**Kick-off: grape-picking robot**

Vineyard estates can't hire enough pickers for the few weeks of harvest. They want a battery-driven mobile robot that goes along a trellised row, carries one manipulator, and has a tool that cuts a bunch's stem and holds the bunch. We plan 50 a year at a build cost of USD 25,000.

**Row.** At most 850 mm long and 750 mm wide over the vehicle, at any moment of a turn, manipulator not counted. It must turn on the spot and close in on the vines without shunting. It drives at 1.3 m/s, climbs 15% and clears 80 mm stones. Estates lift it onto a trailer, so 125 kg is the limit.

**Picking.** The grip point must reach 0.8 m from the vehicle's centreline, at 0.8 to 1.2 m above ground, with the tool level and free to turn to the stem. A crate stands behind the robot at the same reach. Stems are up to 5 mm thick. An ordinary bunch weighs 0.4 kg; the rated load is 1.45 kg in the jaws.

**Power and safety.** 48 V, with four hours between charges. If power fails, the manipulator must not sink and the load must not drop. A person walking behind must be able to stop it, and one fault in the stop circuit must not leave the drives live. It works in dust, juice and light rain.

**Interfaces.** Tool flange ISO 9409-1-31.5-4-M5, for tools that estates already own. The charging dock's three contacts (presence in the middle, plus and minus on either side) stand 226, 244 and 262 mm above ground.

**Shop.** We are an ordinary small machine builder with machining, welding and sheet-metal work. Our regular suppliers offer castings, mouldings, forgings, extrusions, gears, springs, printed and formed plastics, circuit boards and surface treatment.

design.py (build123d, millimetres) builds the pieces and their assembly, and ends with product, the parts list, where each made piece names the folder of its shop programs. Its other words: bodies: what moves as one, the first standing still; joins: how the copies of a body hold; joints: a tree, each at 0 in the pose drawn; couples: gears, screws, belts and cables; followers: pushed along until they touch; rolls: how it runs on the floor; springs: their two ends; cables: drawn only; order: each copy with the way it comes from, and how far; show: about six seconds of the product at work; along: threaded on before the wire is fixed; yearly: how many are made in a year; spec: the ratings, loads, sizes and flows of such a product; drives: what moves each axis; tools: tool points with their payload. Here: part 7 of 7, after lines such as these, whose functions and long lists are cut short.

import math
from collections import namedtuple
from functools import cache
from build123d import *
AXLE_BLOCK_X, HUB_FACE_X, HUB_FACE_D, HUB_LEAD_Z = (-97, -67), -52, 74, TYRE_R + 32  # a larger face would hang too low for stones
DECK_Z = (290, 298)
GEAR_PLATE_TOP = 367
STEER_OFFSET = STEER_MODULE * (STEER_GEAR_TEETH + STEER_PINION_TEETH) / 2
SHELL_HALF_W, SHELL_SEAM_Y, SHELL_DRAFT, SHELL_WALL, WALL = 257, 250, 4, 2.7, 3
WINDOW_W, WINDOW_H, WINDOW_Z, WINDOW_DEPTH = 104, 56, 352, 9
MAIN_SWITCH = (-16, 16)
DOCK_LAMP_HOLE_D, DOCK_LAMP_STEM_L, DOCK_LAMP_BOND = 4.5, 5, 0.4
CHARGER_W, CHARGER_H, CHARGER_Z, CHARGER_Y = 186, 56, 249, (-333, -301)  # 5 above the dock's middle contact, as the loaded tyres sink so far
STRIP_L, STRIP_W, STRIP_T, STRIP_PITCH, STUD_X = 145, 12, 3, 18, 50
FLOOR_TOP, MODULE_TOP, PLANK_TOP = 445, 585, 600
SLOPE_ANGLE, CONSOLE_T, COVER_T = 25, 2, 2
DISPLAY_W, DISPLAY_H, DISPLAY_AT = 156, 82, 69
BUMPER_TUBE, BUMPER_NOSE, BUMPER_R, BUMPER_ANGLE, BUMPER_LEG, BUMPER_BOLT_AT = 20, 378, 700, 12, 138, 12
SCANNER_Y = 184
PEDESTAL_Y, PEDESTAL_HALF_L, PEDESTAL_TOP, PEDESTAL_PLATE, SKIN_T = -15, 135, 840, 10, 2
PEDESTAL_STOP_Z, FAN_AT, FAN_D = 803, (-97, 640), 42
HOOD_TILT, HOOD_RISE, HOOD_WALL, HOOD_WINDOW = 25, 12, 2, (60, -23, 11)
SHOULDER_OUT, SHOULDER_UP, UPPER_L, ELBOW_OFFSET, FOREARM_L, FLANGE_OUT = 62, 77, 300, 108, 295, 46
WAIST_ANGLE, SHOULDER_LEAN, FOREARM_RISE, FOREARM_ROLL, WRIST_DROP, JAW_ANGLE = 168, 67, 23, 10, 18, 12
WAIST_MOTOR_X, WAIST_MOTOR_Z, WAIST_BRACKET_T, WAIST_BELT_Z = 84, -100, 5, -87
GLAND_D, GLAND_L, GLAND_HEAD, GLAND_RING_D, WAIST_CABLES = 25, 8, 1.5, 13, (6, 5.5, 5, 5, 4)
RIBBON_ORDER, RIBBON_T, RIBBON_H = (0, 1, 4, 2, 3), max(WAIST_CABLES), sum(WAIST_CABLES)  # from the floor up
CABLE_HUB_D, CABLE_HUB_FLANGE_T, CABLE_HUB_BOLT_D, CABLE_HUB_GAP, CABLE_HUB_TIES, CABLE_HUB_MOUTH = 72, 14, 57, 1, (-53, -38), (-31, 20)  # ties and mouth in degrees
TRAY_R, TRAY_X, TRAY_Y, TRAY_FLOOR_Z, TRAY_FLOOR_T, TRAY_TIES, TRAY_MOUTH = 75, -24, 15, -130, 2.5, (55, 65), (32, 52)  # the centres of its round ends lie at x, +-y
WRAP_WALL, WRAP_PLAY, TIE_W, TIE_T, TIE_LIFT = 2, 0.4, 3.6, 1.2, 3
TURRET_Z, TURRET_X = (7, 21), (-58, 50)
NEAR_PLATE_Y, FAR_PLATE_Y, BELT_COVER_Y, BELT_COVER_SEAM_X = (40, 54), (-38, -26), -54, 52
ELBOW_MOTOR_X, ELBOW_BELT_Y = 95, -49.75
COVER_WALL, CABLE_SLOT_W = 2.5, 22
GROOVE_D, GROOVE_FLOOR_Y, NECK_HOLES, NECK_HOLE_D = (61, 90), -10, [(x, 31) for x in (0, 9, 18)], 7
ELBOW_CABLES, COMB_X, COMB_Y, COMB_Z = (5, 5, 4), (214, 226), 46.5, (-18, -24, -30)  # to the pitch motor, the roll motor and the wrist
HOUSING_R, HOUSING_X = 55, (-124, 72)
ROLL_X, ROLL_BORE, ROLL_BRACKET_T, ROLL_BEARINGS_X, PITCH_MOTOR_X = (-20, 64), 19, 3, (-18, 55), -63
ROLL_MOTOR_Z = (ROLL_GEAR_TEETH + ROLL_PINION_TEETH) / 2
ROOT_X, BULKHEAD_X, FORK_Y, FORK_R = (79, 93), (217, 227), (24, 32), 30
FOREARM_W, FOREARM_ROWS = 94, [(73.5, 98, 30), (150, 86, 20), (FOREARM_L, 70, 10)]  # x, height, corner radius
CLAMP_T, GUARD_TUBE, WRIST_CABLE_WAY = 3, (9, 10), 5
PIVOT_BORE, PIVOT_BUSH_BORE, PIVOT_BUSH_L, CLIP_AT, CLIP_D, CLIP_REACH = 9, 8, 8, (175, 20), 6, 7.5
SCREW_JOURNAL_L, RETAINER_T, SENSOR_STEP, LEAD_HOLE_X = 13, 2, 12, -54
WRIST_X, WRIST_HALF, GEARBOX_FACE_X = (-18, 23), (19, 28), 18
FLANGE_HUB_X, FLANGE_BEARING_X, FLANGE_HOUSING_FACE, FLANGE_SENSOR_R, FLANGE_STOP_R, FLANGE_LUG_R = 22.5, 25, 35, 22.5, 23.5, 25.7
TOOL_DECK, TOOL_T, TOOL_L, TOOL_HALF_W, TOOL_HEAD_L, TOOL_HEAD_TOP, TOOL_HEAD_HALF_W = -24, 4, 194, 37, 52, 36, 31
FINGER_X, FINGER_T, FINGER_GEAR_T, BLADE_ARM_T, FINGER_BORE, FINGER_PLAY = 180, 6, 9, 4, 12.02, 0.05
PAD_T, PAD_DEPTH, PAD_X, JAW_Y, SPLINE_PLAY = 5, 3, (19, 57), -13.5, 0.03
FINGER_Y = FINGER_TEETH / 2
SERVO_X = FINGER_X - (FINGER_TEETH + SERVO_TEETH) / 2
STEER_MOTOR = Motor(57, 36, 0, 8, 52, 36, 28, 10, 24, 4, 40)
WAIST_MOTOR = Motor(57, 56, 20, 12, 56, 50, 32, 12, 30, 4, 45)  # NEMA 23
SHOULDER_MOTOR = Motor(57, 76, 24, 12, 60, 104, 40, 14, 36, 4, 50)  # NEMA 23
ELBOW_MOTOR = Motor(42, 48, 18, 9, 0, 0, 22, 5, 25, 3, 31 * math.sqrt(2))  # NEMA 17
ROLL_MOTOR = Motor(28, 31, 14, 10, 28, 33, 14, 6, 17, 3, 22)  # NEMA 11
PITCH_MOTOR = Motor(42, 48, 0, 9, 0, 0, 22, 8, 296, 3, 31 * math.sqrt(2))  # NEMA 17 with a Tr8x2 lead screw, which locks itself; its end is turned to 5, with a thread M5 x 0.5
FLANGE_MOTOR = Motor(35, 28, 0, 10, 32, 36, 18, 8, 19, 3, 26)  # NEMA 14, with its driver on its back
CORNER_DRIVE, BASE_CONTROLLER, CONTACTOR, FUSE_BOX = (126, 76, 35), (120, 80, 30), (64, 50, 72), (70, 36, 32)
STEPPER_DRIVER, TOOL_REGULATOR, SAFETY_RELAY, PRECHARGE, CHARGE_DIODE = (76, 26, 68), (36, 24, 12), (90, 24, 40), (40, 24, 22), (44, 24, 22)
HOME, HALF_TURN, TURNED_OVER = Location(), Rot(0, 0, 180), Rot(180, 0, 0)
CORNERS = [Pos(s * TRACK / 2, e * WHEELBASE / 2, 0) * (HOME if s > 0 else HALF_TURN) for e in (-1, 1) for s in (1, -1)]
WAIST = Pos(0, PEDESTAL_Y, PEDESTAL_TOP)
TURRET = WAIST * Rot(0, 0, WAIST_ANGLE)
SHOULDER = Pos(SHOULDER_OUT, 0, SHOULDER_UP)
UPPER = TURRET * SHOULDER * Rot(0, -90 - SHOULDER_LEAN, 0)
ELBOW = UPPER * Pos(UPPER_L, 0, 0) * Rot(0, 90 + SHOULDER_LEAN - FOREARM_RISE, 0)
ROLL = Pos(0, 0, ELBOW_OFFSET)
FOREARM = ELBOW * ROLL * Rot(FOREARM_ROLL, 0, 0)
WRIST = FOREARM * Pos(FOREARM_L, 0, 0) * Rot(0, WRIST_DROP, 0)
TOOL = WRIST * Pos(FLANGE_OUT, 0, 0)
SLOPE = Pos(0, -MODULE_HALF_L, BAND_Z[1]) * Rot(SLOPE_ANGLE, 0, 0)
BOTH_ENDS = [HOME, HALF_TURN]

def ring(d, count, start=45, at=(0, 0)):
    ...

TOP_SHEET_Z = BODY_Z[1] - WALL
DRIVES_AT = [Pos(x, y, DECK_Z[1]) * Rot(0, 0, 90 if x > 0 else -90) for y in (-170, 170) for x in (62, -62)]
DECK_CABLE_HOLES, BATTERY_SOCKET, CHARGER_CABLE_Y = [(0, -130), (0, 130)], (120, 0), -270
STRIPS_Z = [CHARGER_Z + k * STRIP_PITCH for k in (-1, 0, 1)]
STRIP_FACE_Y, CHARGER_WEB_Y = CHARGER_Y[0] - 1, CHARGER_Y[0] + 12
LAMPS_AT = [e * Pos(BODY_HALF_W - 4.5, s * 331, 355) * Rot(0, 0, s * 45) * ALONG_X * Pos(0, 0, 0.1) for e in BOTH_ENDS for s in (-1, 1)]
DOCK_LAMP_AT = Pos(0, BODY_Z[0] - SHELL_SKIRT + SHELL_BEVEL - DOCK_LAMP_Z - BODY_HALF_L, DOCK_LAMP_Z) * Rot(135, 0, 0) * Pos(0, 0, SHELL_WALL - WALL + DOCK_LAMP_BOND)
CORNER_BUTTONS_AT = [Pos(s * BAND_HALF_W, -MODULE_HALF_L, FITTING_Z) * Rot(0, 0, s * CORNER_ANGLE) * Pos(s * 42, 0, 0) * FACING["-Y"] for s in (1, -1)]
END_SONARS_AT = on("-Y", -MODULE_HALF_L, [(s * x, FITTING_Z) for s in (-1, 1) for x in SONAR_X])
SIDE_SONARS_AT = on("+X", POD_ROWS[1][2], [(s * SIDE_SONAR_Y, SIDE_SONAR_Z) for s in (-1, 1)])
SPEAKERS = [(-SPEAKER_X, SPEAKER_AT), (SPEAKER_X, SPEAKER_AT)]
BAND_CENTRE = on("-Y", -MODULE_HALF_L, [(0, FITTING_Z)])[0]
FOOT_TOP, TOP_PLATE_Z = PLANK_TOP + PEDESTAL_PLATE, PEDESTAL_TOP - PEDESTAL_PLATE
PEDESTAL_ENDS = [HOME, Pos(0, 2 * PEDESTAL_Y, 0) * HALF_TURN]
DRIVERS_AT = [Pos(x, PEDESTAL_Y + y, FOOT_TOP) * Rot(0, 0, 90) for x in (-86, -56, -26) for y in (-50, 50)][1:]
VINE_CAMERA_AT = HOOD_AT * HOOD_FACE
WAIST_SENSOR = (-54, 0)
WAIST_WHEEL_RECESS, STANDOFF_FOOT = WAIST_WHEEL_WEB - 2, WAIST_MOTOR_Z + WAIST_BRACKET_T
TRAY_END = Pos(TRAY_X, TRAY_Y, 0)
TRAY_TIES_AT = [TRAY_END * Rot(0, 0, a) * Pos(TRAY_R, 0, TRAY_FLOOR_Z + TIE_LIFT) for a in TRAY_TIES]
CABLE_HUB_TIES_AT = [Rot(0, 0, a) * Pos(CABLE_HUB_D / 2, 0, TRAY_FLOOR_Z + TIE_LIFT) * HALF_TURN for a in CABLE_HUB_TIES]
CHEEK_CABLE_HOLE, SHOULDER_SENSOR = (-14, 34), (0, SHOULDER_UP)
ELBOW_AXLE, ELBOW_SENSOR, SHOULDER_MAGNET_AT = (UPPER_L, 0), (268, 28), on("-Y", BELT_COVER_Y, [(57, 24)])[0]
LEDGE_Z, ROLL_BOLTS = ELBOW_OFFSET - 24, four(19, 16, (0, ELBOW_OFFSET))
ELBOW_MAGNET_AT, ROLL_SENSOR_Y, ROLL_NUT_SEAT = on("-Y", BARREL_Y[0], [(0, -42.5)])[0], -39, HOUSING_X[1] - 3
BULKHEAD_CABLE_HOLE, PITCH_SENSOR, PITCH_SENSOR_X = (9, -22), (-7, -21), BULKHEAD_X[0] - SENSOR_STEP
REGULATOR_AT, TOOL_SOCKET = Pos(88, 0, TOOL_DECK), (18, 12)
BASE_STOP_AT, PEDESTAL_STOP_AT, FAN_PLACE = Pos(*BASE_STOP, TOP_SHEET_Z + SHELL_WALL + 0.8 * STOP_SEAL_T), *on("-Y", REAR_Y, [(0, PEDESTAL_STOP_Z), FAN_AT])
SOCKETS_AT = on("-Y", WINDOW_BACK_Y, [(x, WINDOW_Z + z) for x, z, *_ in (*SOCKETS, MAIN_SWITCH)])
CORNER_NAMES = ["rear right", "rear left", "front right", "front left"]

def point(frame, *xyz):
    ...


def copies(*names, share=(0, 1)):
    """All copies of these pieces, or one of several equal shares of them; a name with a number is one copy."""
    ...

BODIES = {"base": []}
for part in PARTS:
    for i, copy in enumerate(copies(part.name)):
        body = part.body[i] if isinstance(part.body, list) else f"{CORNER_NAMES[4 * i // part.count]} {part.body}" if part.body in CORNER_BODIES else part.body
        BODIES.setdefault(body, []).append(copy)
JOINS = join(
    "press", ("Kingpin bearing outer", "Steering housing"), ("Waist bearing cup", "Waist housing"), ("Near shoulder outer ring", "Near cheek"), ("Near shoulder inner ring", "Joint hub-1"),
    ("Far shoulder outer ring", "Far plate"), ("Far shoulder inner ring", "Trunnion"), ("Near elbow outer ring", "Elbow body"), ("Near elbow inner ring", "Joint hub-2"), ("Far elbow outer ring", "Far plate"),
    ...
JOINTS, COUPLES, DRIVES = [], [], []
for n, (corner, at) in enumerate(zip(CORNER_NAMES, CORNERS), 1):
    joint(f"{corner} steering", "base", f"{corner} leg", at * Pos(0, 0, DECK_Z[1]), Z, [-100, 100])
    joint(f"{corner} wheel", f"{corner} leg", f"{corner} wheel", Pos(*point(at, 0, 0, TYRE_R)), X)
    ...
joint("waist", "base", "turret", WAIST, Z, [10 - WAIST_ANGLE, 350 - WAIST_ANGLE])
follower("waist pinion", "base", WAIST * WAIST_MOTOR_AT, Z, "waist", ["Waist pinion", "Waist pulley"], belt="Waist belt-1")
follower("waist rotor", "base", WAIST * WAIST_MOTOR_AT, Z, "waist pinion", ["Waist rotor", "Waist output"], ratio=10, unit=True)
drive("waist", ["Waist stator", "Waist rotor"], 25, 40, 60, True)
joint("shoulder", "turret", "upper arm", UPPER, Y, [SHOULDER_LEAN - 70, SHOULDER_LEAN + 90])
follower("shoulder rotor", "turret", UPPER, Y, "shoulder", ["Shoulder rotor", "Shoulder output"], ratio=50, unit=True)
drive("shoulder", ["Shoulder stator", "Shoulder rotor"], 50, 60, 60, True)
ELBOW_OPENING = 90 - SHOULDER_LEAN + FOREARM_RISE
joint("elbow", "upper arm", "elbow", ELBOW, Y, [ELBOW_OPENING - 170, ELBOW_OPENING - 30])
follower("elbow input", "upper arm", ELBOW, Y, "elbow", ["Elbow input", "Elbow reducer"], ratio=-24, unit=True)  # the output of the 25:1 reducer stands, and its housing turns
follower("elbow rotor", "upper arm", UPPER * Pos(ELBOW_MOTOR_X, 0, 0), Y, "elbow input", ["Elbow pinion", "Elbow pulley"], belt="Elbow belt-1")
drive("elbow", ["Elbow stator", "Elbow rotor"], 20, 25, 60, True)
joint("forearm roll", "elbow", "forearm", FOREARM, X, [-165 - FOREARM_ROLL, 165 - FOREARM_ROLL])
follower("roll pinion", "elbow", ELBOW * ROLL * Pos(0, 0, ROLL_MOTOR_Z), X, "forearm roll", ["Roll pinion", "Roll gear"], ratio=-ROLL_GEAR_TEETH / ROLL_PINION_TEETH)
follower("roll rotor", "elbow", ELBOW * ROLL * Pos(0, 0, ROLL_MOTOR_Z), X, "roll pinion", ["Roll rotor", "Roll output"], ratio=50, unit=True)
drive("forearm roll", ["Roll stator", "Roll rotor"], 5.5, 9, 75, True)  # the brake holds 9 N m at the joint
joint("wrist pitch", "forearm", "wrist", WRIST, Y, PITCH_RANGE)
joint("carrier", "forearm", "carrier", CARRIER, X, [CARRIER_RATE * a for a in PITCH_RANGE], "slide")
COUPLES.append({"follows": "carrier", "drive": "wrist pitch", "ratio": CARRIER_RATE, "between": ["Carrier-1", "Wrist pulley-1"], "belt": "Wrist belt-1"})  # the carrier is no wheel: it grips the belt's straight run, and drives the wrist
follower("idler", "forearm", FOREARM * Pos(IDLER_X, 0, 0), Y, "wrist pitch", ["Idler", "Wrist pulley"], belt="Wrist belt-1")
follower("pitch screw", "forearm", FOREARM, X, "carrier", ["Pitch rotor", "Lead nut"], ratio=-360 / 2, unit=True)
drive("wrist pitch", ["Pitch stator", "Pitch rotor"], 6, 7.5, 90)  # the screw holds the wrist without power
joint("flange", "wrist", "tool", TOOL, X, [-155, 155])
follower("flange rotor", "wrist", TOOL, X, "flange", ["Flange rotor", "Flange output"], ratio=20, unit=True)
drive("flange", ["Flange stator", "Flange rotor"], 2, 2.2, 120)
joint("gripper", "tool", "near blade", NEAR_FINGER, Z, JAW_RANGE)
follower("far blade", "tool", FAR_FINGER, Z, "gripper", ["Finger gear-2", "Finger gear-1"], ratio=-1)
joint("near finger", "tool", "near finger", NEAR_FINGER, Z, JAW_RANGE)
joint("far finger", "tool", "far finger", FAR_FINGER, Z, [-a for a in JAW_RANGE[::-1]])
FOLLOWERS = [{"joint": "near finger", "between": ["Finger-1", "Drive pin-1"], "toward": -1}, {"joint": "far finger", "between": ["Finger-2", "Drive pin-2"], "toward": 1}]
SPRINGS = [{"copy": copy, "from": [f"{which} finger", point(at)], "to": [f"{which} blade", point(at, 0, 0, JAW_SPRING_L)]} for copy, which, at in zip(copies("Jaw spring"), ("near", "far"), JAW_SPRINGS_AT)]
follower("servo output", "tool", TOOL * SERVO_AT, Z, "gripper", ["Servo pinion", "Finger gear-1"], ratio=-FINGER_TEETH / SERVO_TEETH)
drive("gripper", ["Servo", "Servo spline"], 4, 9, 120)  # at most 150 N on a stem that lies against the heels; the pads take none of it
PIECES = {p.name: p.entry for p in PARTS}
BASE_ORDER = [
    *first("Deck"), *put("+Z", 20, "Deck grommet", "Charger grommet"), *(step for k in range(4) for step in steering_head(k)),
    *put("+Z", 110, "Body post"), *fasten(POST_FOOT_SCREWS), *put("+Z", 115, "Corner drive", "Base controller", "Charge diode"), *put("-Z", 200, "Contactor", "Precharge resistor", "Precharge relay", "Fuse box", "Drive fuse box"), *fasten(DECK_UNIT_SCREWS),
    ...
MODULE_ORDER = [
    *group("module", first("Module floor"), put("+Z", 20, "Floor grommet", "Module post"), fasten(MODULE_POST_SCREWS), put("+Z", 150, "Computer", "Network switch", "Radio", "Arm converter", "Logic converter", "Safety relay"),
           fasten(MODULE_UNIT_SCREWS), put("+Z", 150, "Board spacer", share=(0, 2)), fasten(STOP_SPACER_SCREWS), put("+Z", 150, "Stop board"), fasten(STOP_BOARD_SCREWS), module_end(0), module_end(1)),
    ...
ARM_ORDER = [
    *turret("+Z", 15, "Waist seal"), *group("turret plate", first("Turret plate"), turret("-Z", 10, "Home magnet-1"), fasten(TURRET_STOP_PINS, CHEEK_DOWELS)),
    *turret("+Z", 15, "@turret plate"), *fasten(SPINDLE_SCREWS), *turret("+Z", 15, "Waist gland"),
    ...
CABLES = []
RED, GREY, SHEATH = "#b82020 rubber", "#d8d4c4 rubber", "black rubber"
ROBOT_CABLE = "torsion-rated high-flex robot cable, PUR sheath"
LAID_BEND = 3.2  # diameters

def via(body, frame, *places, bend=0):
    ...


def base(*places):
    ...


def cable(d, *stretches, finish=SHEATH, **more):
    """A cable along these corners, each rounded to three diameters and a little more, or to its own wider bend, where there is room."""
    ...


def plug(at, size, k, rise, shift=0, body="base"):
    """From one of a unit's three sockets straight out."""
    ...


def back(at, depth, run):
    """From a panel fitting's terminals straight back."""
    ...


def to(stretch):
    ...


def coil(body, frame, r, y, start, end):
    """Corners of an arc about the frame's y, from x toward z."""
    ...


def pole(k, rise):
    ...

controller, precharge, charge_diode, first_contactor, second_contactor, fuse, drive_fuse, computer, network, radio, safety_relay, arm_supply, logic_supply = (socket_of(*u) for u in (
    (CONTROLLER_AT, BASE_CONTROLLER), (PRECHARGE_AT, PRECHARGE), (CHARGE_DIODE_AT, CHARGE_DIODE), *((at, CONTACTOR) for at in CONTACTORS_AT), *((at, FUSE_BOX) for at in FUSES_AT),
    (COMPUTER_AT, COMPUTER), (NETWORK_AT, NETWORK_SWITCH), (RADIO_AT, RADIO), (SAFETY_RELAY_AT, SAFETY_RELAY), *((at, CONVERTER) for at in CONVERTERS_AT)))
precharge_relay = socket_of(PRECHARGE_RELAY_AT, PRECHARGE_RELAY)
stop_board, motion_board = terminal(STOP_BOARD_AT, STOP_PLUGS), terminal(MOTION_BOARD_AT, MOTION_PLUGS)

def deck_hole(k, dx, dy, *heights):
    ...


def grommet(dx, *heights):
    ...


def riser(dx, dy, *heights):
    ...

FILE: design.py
# Rails
#   48 V, battery, 40 A fuse: two contactors in series -> drive fuse box, with a 15 A fuse and a lead for each of
#       the four corner drives (15 A in all; hub motor, its brake and encoder; steering motor, its encoder and the kingpin's read head), and
#       the arm: terminal strip, 5 A fuses -> five stepper drivers (waist, shoulder, elbow, roll, pitch; 4 A at most; motor, encoder and home sensor); arm converter
#       The precharge relay and resistor lie in series across the second contactor. They pass 10 A at first, and bring the bus to 45 V in 0.2 s against 30 W of idling units; no motor is enabled and no brake lifted until that contactor is in
#   48 V, battery, 7.5 A fuse: main switch -> base controller (dock relay, lamps) and logic converter; with the switch off, nothing is live and both contactors are open
#   48 V, battery, 15 A fuse: dock relay -> charging strips. The relay shuts only while the dock's pilot is on the middle strip; at all other times the strips are dead
#   48 V, charging socket -> charge diode -> 10 A fuse -> battery. It needs neither switch nor controller, so it charges a flat pack too, and the diode keeps the socket's pins dead
#   24 V 10 A, arm converter: motion board, 5 A fuse -> four brakes (waist, shoulder, elbow 0.3 A each, roll 0.2 A; in their motors' cables), fan 0.1 A, and through a 3 A fuse the wrist's cable (24 V and CAN):
#       the flange motor's own driver 0.5 A (the flange's home sensor) -> tool socket -> tool regulator 1.7 A -> servo, 7.4 V 5 A and CAN
#   12 V 10 A, logic converter: computer (display, speakers, sonars, cameras by USB, the left corner button), network switch (scanner), radio
#   24 V 2 A, logic converter: stop board and safety relay. The three stop buttons lie in series in both its channels, and each of its outputs feeds one contactor's coil (0.4 A), the second also the precharge relay's (0.1 A),
#       so either channel alone cuts every drive and the brakes fall in. It comes back only on the right corner button, and only if both mirror contacts have shut; the computer reads it, and lets the second contactor in after the precharge
#   CAN: computer -> base controller -> corner drives; computer -> motion board -> stepper drivers, flange driver, servo
cable(9, base((*BATTERY_SOCKET, 274), (*BATTERY_SOCKET, 368)), deck_hole(1, 9, 0, 368, 200), to(fuse(1, 58)), finish=RED)
cable(9, fuse(0, 105), to(first_contactor(-1, 65)), finish=RED)
cable(9, first_contactor(0, 40), to(second_contactor(0, 40)), finish=RED)
cable(3, second_contactor(0, 28, -7), to(precharge_relay(0, 72)), finish=RED)
cable(3, precharge_relay(1, 24), base((-15, -142, 238)), to(precharge(-1, 30)), finish=RED)
cable(3, precharge(1, 70), to(second_contactor(1, 20, 7)), finish=RED)
cable(9, second_contactor(1, 65), to(drive_fuse(-1, 105)), finish=RED)
cable(5, back(SOCKETS_AT[0], 22, 22), to(charge_diode(-1, 26)), finish=RED)
cable(5, charge_diode(1, 72), deck_hole(1, -1, 0, 392, 212), to(fuse(-1, 46)), finish=RED)
cable(4, fuse(-1, 22, 6), deck_hole(1, 2, 10, 236, 350), to(controller(0, 22, 8)), finish=RED)
cable(5, fuse(-1, 28, -6), deck_hole(1, 0, -10, 230, 376), to(back(SOCKETS_AT[4] * Pos(4, 0, 0), 22, 60)), finish=RED)
cable(5, back(SOCKETS_AT[4] * Pos(-4, 0, 0), 22, 40), grommet(-8, WINDOW_Z + MAIN_SWITCH[1], 505), base((-160, -125, 505)), to(logic_supply(-1, 24)), finish=RED)
cable(6, drive_fuse(0, 118, -6), deck_hole(0, 0, 9, 140, 372), grommet(0, 372, 512), base((160, -125, 512)), to(arm_supply(1, 31)), finish=RED)
for k, s in enumerate((1, -1)):
    cable(6, drive_fuse(0, 100 - 8 * k, 7 * k), deck_hole(0, 6 * s, -5, 158 + 8 * k, 360), to(plug(DRIVES_AT[k], CORNER_DRIVE, s, 27, -8 * s)), finish=RED)
    cable(6, drive_fuse(1, 30 + 8 * k, 8 * k - 4), deck_hole(1, -8, 4 * s, 228 - 8 * k, 360), to(plug(DRIVES_AT[k + 2], CORNER_DRIVE, -s, 27, -8 * s)), finish=RED)
for k, (corner, at, drive_at) in enumerate(zip(CORNER_NAMES, CORNERS, DRIVES_AT)):
    s, end, over = (1, -1)[k % 2], (-1, 1)[k // 2], TOP_SHEET_Z - 4
    outward, head = s * end, GEAR_PLATE_TOP + 2.5
    cable(3, controller(s, 14, 6 * end), to(plug(drive_at, CORNER_DRIVE, -outward, 11)), finish=GREY)
    cable(6.5, plug(drive_at, CORNER_DRIVE, outward, over - 333), via("base", at, (0, 0, over), (0, 0, DECK_Z[1])),
          via(f"{corner} leg", at, (0, 0, 261), (-66, 0, 261), (-82, 0, 190), (-82, 0, HUB_LEAD_Z), (HUB_FACE_X, 0, HUB_LEAD_Z)))
    cable(5, plug(drive_at, CORNER_DRIVE, 0, 18, -8 * outward), via("base", at, *((-STEER_OFFSET, -outward * y, z) for y, z in ((62, 351), (62, 312), (STEER_MOTOR.side / 2, 312)))))
    cable(3, plug(drive_at, CORNER_DRIVE, 0, head - 333, 8 * outward), via("base", at, (-100, 50, head), (0, 50, head), (0, 36, head)), finish=GREY)
for k, z in enumerate(STRIPS_Z):
    x = 6 * (k - 1)
    cable(4, base((STUD_X, STRIP_FACE_Y + 20, z), (STUD_X, -308, z), (42, -296, CHARGER_Z + x), (x, CHARGER_CABLE_Y, CHARGER_Z + x), (x, CHARGER_CABLE_Y, 344)), to(controller(0, 16, x - 4)), finish=RED)
for k, (at, depth) in enumerate(zip(SOCKETS_AT[1:], (18, 14, 14, 22)), 1):
    cable(3, back(at, depth, 40), to(controller(1, 24 + 2 * k, 5 * k - 10)))
cable(3, back(DOCK_LAMP_AT, DOCK_LAMP_STEM_L, 23), base((-16, -280, 316), (-16, -200, 340)), to(controller(0, 12, -14)))
for at in LAMPS_AT:
    x, y = (math.copysign(1, v) for v in tuple(at.position)[:2])
    cable(3, back(at, 0, 10), base((264 * x, 240 * y, 355), (240 * x, 60 * y, 355)), to(controller(x, 27, 10 * y)))
cable(3, back(BASE_STOP_AT, 42, 14), base((-90, -290, 354)), grommet(-15, 354, 480), to(stop_board("Base stop", 24)))
for k, (source, target) in enumerate(((controller(-1, 30), computer(-1, 14, -12)), (first_contactor(1, 14) + deck_hole(0, 10, 6, 204, 385), stop_board("Contactors", 30)))):
    x = 22 + 42 * k  # the two leads that hang in a loop under the module
    cable(3, source, grommet(8 + 6 * k, 385, 416), base((x - 66, -280, 416), (x - 40, -306, 412), (x - 6, -296, 413), (x + 6, -256, 432)), grommet(8 + 6 * k, 432, 490), to(target), finish=GREY)
cable(3, first_contactor(1, 20, -5), to(second_contactor(-1, 20, 5)), finish=GREY)
cable(3, second_contactor(-1, 14, -5), to(precharge_relay(-1, 58)), finish=GREY)


cable(4, logic_supply(0, 40), to(computer(-1, 21)), finish=RED)
cable(3, logic_supply(1, 30), base((-160, 85, 511)), to(network(-1, 30)), finish=RED)
cable(3, logic_supply(1, 36, 8), base((-160, 85, 517)), to(radio(-1, 40)), finish=RED)
cable(3, logic_supply(-1, 14, 8), base((-160, -125, 495)), to(stop_board("24 V", 38)), finish=RED)
cable(5, stop_board("Safety relay", 46), to(safety_relay(1, 18)), finish=GREY)
cable(3, stop_board("Computer", 60), to(computer(0, 17, -20)), finish=GREY)
cable(4, computer(0, 16, -8), base((-26, 70, 516)), to(network(0, 45)), finish=GREY)
cable(4, network(1, 16), to(radio(1, 18)), finish=GREY)
cable(5, network(0, 60, 8), base((0, SCANNER_Y, 560), (0, SCANNER_Y, PLANK_TOP)))
cable(3, back(BAND_CENTRE, 42, 30), to(stop_board("Module stop", 56)))
cable(3, back(CORNER_BUTTONS_AT[0], 22, 40), base((90, -235, 513)), to(stop_board("Reset", 50)))
cable(4, back(SLOPE * Pos(0, DISPLAY_AT, 0), 9, 22), to(computer(0, 30)))
cable(4, back(HALF_TURN * BAND_CENTRE, WALL + 20, 60), to(computer(0, 22, 8)))
for end in BOTH_ENDS:
    fittings = [(at, 12, 25) for at in END_SONARS_AT] + [(SLOPE * Pos(*p, CONSOLE_T), 14, 16) for p in SPEAKERS] + [(at, 22, 12) for at in CORNER_BUTTONS_AT[1:] if end is HOME]
    for k, (at, depth, run) in enumerate(fittings):
        s = math.copysign(1, at.position.X)
        cable(3, back(end * at, depth, run), via("base", end, (s * (76 + 3 * k), -235, 525)), to(computer(s if end is HOME else -s, 25, 2.5 * k)))
    for k, at in enumerate(SIDE_SONARS_AT):
        cable(3, back(end * at, 12, 45), to(computer(1 if end is HOME else -1, 34, -4 - 3 * k)))


cable(6, arm_supply(1, 60, -10), riser(10, 0, 541, 660), to(pole(5, 30)), finish=RED)
cable(4, arm_supply(0, 52), riser(5, 9, 533, 690), to(motion_board("24 V", 30)), finish=RED)
cable(4, computer(0, 50, 16), riser(2, -10, 550, 640), base((45, -100, 650)), to(motion_board("Computer", 24)), finish=GREY)
cable(3, stop_board("Pedestal stop", 100), riser(-7, -6, 557, 650), base((14, -106, 665), (14, -106, 750), (0, -80, 780), (0, -80, PEDESTAL_STOP_Z)), to(back(PEDESTAL_STOP_AT, 42, 12)))
cable(4, computer(0, 45, -16), riser(-5, 7, 545, 650), base((-109, PEDESTAL_Y, 650)), to(back(PEDESTAL_ENDS[1] * VINE_CAMERA_AT, HOOD_WALL + 20, 22)))
cable(3, via("base", FAN_PLACE, (0, 0, -22), (0, 0, -38)), base((40, -114, 655)), to(motion_board("Fan", 12)))
cable(4, motion_board("Drivers and brakes", 14), base((50, -100, 694)), to(plug(DRIVERS_AT[3], STEPPER_DRIVER, 0, 16)), finish=GREY)
for k, at in enumerate(DRIVERS_AT):
    cable(3, pole(k, 14 + 2 * k), to(plug(at, STEPPER_DRIVER, -1, 26)), finish=RED)
for a, b in ((3, 1), (1, 0), (0, 2), (2, 4)):
    cable(3, plug(DRIVERS_AT[a], STEPPER_DRIVER, 0, 10, 4), to(plug(DRIVERS_AT[b], STEPPER_DRIVER, 0, 10, -4)), finish=GREY)
cable(6, plug(DRIVERS_AT[4], STEPPER_DRIVER, 1, 20), via("base", WAIST, (WAIST_MOTOR_X, 62, -142), (WAIST_MOTOR_X, 62, -184), (WAIST_MOTOR_X, WAIST_MOTOR.side / 2, -184)))
cable(2, via("base", WAIST, (*WAIST_SENSOR, TURRET_Z[0] - 22), (*WAIST_SENSOR, -40), (-75, 20, -70), (-75, 105, -70), (-75, 105, -150)), to(plug(DRIVERS_AT[4], STEPPER_DRIVER, 1, 12, 6)))


def driver(k, toward):
    """From a driver's motor socket, level under the cable tray."""
    return plug(DRIVERS_AT[k], STEPPER_DRIVER, 1, DRIVER_RISE) + base((toward[0], PEDESTAL_Y + toward[1], FOOT_TOP + STEPPER_DRIVER[2] + DRIVER_RISE))


def round_the_waist(k):
    """Up into the tray's mouth, in a flat spiral from the tray's ties to the hub's, and in at the hub's mouth. The cables are bonded between the ties only; the spiral opens and closes as the waist turns, and no cable twists."""
    d = WAIST_CABLES[k]
    rise = sum(WAIST_CABLES[j] for j in RIBBON_ORDER[:RIBBON_ORDER.index(k)]) + d / 2
    z, outer, inner = TRAY_FLOOR_Z + TIE_LIFT + rise, TRAY_R - RIBBON_T / 2, (CABLE_HUB_D + RIBBON_T) / 2
    start, end = TRAY_TIES[1], 2 * 360 + WAIST_ANGLE + CABLE_HUB_TIES[0]
    spiral = []
    for angle in range(TRAY_TIES[0] + SPIRAL_STEP // 2, end + 2 * SPIRAL_STEP, SPIRAL_STEP):
        t = math.pi / 2 * min(max((angle - start) / (end - start), 0), 1)
        closed = math.sin(t) ** 4
        r = (outer + (inner - outer) * closed) / math.cos(math.radians(SPIRAL_STEP / 2))
        at = ring(2 * r, 1, angle, (TRAY_X * (1 - closed), TRAY_Y * math.cos(t) ** 8))[0]
        spiral += via("base" if angle < end - SPIRAL_STEP else "turret", WAIST, (*at, z - TIE_LIFT * (1 - math.cos(2 * t) ** 8)), bend=r)
    mouth, drop = WAIST * TRAY_END * Rot(0, 0, TRAY_TIES[0]) * Pos(outer, -TRAY_LEAD, 0), TRAY_DROP + rise
    inward = ring(2 * LAID_BEND * d / math.cos(math.pi / 5), 5, 180 / 5, (inner - LAID_BEND * d, 0))[:2]
    return (via("base", mouth, (drop, 0, TRAY_FLOOR_Z + TIE_LIFT - drop), (drop, 0, z), (0, 0, z), bend=LAID_BEND * RIBBON_T) + spiral
            + via("turret", TURRET * Rot(0, 0, CABLE_HUB_TIES[1] + SPIRAL_STEP / 2), *((*p, z) for p in inward)))


def up_the_waist(k, top):
    """Through one of five places in the waist's bore, which the cables turn with, and its hole in the gland."""
    low, high = (ring(d, len(WAIST_CABLES), 180)[k] for d in (10.8, GLAND_RING_D))
    ribbon = round_the_waist(k)
    z = ribbon[-1][1].Z - PEDESTAL_TOP
    foot = (low[0] - BUNDLE_LEAN * (WAIST_WHEEL_RECESS - z), low[1], z)
    return ribbon + via("turret", TURRET, foot, (*low, WAIST_WHEEL_RECESS), (*low, 4), (*high, TURRET_Z[1] - GLAND_L - 1), (*high, top))


def round_the_shoulder(k, y):
    return up_the_waist(k, SHOULDER_UP - COIL_R + 6 * (k in (1, 4))) + coil("turret", TURRET * SHOULDER, COIL_R, y, -90, 12) + coil("upper arm", UPPER, COIL_R, y, 230, 270)


def round_the_elbow(k):
    """From the comb down into the groove, along its rim, in a U to its floor, back along that and up through the neck. The three U's lie one inside the other, and no cable's length changes."""
    z, (x, y), middle = COMB_Z[k], NECK_HOLES[k], (NEAR_PLATE_Y[0] + GROOVE_FLOOR_Y) / 2
    bend, inner = NEAR_PLATE_Y[0] - middle - sum(ELBOW_CABLES[:k]) - ELBOW_CABLES[k] / 2 - 0.1 * (k + 1), GROOVE_D[0] / 2 + 2.7
    on_wall = lambda angle, height, r=LOOP_R: (r * math.cos(math.radians(angle)), height, r * math.sin(math.radians(angle)))
    corner, *ramp = LOOP_RAMPS[k]
    turned_by, climb = 180 - ELBOW_OPENING, math.degrees(math.acos(x / inner)) + 360
    fold = LOOP_FOLD + turned_by / 2
    loop = [on_wall(fold - math.degrees(out / LOOP_R), middle + up) for up, out in ring(2 * bend, 24, 0)[:13]]
    return (via("upper arm", UPPER, (130, 5.2 * k - 2, z - 7), (195, COMB_Y, z), (COMB_X[1] + 3, COMB_Y, z), (*corner, z))
            + via("upper arm", ELBOW, *(on_wall(angle + turned_by, middle + bend + up) for angle, up in ramp))
            + coil("upper arm", ELBOW, LOOP_R, middle + bend, ramp[-1][0] + turned_by - 12, fold + 8) + via("elbow", ELBOW, *loop) + coil("elbow", ELBOW, LOOP_R, middle - bend, fold + 8, climb - 36)
            + via("elbow", ELBOW, on_wall(climb, middle - bend, inner), on_wall(climb, y, inner), (x, y, LEDGE_Z)))

def in_the_housing(body, *places):
    return via(body, FOREARM if body == "forearm" else ELBOW * ROLL, *places)


DRIVER_RISE, SPIRAL_STEP, TRAY_LEAD, TRAY_DROP, BUNDLE_LEAN = 21, 10, 24, 40, 0.35
LOOP_R, LOOP_FOLD = GROOVE_D[1] / 2 - 3.5, 128
LOOP_RAMPS = [((240, COMB_Y), (165, 8), (143, 0)), ((252, COMB_Y), (180, 12), (148, 0)), ((258, 42), (195, 13), (155, 0))]  # x and y of the turn in the pocket; angles, and heights over the U's leg
STATOR_SIDE, COIL_R = (SHOULDER_OUT - SHOULDER_MOTOR.side / 2, -80), 37.2
ALONG_THE_BORE, FLANGE_DRIVER = (ROLL_BORE + GUARD_TUBE[1]) / 4, (GEARBOX_FACE_X - FLANGE_MOTOR.gear_l - FLANGE_MOTOR.length - FLANGE_MOTOR.encoder / 2, FLANGE_MOTOR.side / 2 - 2)
WRIST_SOCKET, PIVOT_LOOP_Y = (FLANGE_DRIVER[0] + 4, 20.5), (FLANGE_MOTOR.gear_d / 2 + 2.3, FOREARM_W / 2 - COVER_WALL - 2.2)
TOOL_LEAD_SLACK = [(-30, -9), (-30, 20), (-10, 20), (-10, -20), (10, -20), (10, TOOL_SOCKET[1]), (30, TOOL_SOCKET[1])]


def tie(body, at):
    """Tight round a wall and the ribbon, over rubber tape that grips the thinner cables too."""
    front, behind, low, high = -RIBBON_T - TIE_T / 2, WRAP_WALL + TIE_T, -TIE_T, RIBBON_H + TIE_T
    loop = [(behind, RIBBON_H / 2), (behind, high), (front, high), (front, low), (behind, low), (behind, RIBBON_H / 2 - 1)]
    cable(TIE_T, via(body, at, *((x, 0, z) for x, z in loop)), finish="black plastic", bought=f"cable tie {TIE_W} x 140")


def flange_driver(y, rise):
    return via("wrist", WRIST, *((FLANGE_DRIVER[0], y, FLANGE_DRIVER[1] + z) for z in (0, rise)))


cable(6, driver(3, (-4, 0)), up_the_waist(0, CHEEK_CABLE_HOLE[1] + 10), via("turret", TURRET, (CHEEK_CABLE_HOLE[0], -56, CHEEK_CABLE_HOLE[1]), (CHEEK_CABLE_HOLE[0], -80, CHEEK_CABLE_HOLE[1]), (*STATOR_SIDE, 56)),
      bought=ROBOT_CABLE)
cable(2, via("turret", TURRET, (SHOULDER_SENSOR[0], -75, SHOULDER_SENSOR[1]), (SHOULDER_SENSOR[0], -81.5, SHOULDER_SENSOR[1]), (*STATOR_SIDE, SHOULDER_UP)))
cable(5.5, driver(2, (-30, 100)), round_the_shoulder(1, -7.5), via("upper arm", UPPER, (ELBOW_MOTOR_X - 30, -12, -35), (ELBOW_MOTOR_X, -12, -36), (ELBOW_MOTOR_X, -12, -ELBOW_MOTOR.side / 2)),
      bought=ROBOT_CABLE)
cable(2, via("upper arm", UPPER, (ELBOW_SENSOR[0], -45, ELBOW_SENSOR[1]), (ELBOW_SENSOR[0], -50, ELBOW_SENSOR[1]), (230, -48, 22), (200, -16, 10), (ELBOW_MOTOR_X + ELBOW_MOTOR.side / 2, -16, 10)))
cable(5, driver(1, (-12, 8)), round_the_shoulder(3, 3.2), round_the_elbow(1), in_the_housing("elbow", (*NECK_HOLES[1], -6), (40, 33, ROLL_MOTOR_Z), (40, ROLL_MOTOR.side / 2, ROLL_MOTOR_Z)),
      bought=ROBOT_CABLE)
cable(2, in_the_housing("elbow", (HOUSING_X[1] - 20, ROLL_SENSOR_Y, 0), (40, ROLL_SENSOR_Y, 0), (40, -28, ROLL_MOTOR_Z), (40, -ROLL_MOTOR.side / 2, ROLL_MOTOR_Z)))
cable(5, driver(0, (-40, 112)), round_the_shoulder(2, -2), round_the_elbow(0), in_the_housing("elbow", (*NECK_HOLES[0], 4), (-30, 35, 8), (-70, 41, 0), (-82, 26, -34), (-88, -12, -42)),
      in_the_housing("forearm", (-92, -42, -20), (-96, -42, 6), (-96, -PITCH_MOTOR.side / 2, 6)), bought=ROBOT_CABLE)
cable(4, motion_board("Wrist and tool", 30), via("base", WAIST, (42, -30, -150)), round_the_shoulder(4, 8), round_the_elbow(2),
      in_the_housing("elbow", (*NECK_HOLES[2], -4), (0, 46, -4), (-34, 32, -28), (-46, 0, -42), (-48, -38, -16), (-52, -36, 20)),
      in_the_housing("forearm", (-55, -8, 44), (-56, 0, 28), (-53, 0, ALONG_THE_BORE), (0, 0, ALONG_THE_BORE), (ROOT_X[1] - 4, 0, ALONG_THE_BORE), (101, 0, 24), (122, 14, 21),
                     *((CLIP_AT[0] + x, FORK_Y[1] + CLIP_D / 2, CLIP_AT[1]) for x in (-22, 15)), (FOREARM_L - 45, PIVOT_LOOP_Y[1], 0), (FOREARM_L + 1, PIVOT_LOOP_Y[1], 0)),
      via("wrist", WRIST, (1, PIVOT_LOOP_Y[0], 0), (-13.5, PIVOT_LOOP_Y[0], 0), (-19.5, WRIST_SOCKET[1], 0), (*WRIST_SOCKET, 0)), bought=ROBOT_CABLE)  # it crosses the wrist on the pitch axis, where it only twists
cable(2, via("forearm", FOREARM, (PITCH_SENSOR_X + 20, *PITCH_SENSOR), (234, *PITCH_SENSOR), (234, *BULKHEAD_CABLE_HOLE), (210, *BULKHEAD_CABLE_HOLE), (108, 9, -24), (97, 0, -17), (ROOT_X[1], 0, -14),
             (ROOT_X[0] + 6, 0, -ALONG_THE_BORE), (LEAD_HOLE_X, 0, -ALONG_THE_BORE), (LEAD_HOLE_X, 0, -31), (-115, 0, -31), (-115, 0, 2 - PITCH_MOTOR.side / 2)))  # it joins the pitch motor's cable, and crosses no joint before
cable(2, via("wrist", WRIST, (FLANGE_HOUSING_FACE - 20, 0, FLANGE_SENSOR_R), (-30, 0, FLANGE_SENSOR_R), (-42, -3, 26)), to(flange_driver(-3, 10)))
cable(3, flange_driver(-9, 16), via("wrist", WRIST, *((x, y, FLANGE_DRIVER[1] + 16) for x, y in TOOL_LEAD_SLACK)),  # its spare length lies in an S on the wrist, and the flange draws it out as it turns either way
      via("tool", TOOL, (0, TOOL_SOCKET[1], 43), (TOOL_SOCKET[0] - 4.3, TOOL_SOCKET[1], 43)))
cable(3, via("tool", TOOL, (*TOOL_SOCKET, TOOL_HEAD_TOP - 8), (*TOOL_SOCKET, -14), (55, 0, -14), (66, -6, -8)), to(plug(TOOL * REGULATOR_AT, TOOL_REGULATOR, -1, 4, body="tool")), finish=RED)
cable(3, plug(TOOL * REGULATOR_AT, TOOL_REGULATOR, 1, 4, body="tool"), via("tool", TOOL, (110, 8, -8), (116, FINGER_Y, -18), (SERVO_X - 30, FINGER_Y, -21)), finish=RED)
for hub_tie, tray_tie in zip(CABLE_HUB_TIES_AT, TRAY_TIES_AT):
    tie("turret", TURRET * hub_tie)
    tie("base", WAIST * tray_tie)

ALL_STEERING = [f"{corner} steering" for corner in CORNER_NAMES]
SHOW = [
    {"move": {"roll": 400}, "seconds": 1.2},
    {"move": {"waist": 12, "shoulder": 85, "elbow": -70, "forearm roll": -FOREARM_ROLL, "wrist pitch": -10, "gripper": 22 - JAW_ANGLE}, "seconds": 1.5},
    {"move": {"gripper": -JAW_ANGLE}, "seconds": 0.5},
    {"move": {"shoulder": 50, "elbow": -35, "forearm roll": 25, "flange": -35}, "seconds": 0.8},
    {"move": {"waist": -78, "shoulder": 110, "elbow": -40, "forearm roll": -FOREARM_ROLL, "wrist pitch": -55, "flange": 0}, "seconds": 1.5},
    {"move": {"gripper": 0, **dict.fromkeys(ALL_STEERING, 90)}, "seconds": 0.8},
]

product = {
    "name": "Grape-picking mobile manipulator",
    "yearly": 50,
    "pieces": PIECES,
    "bodies": BODIES,
    "joins": JOINS,
    "joints": JOINTS,
    "couples": COUPLES,
    "followers": FOLLOWERS,
    "springs": SPRINGS,
    "drives": DRIVES,
    "tools": [{"on": "Tool bracket-1", "at": point(TOOL, FINGER_X + sum(PAD_X) / 2, 0, TOOL_DECK + FINGER_T / 2), "payload_kg": 1.45}],  # the bunch hangs in the middle of the pads
    "rolls": {"along": [0, 1, 0], "wheels": [[f"{corner} wheel", tyre] for corner, tyre in zip(CORNER_NAMES, copies("Tyre"))]},
    "cables": CABLES,
    "order": BASE_ORDER + MODULE_ORDER + ARM_ORDER,
    "show": SHOW,
    "spec": {"grams": 105000, "volts": 48, "size": [None, 2 * BUMPER_NOSE, None],  # the mass is an estimate
             "mates": [["Tool flange-1", "PCD 31.5"]]},
}
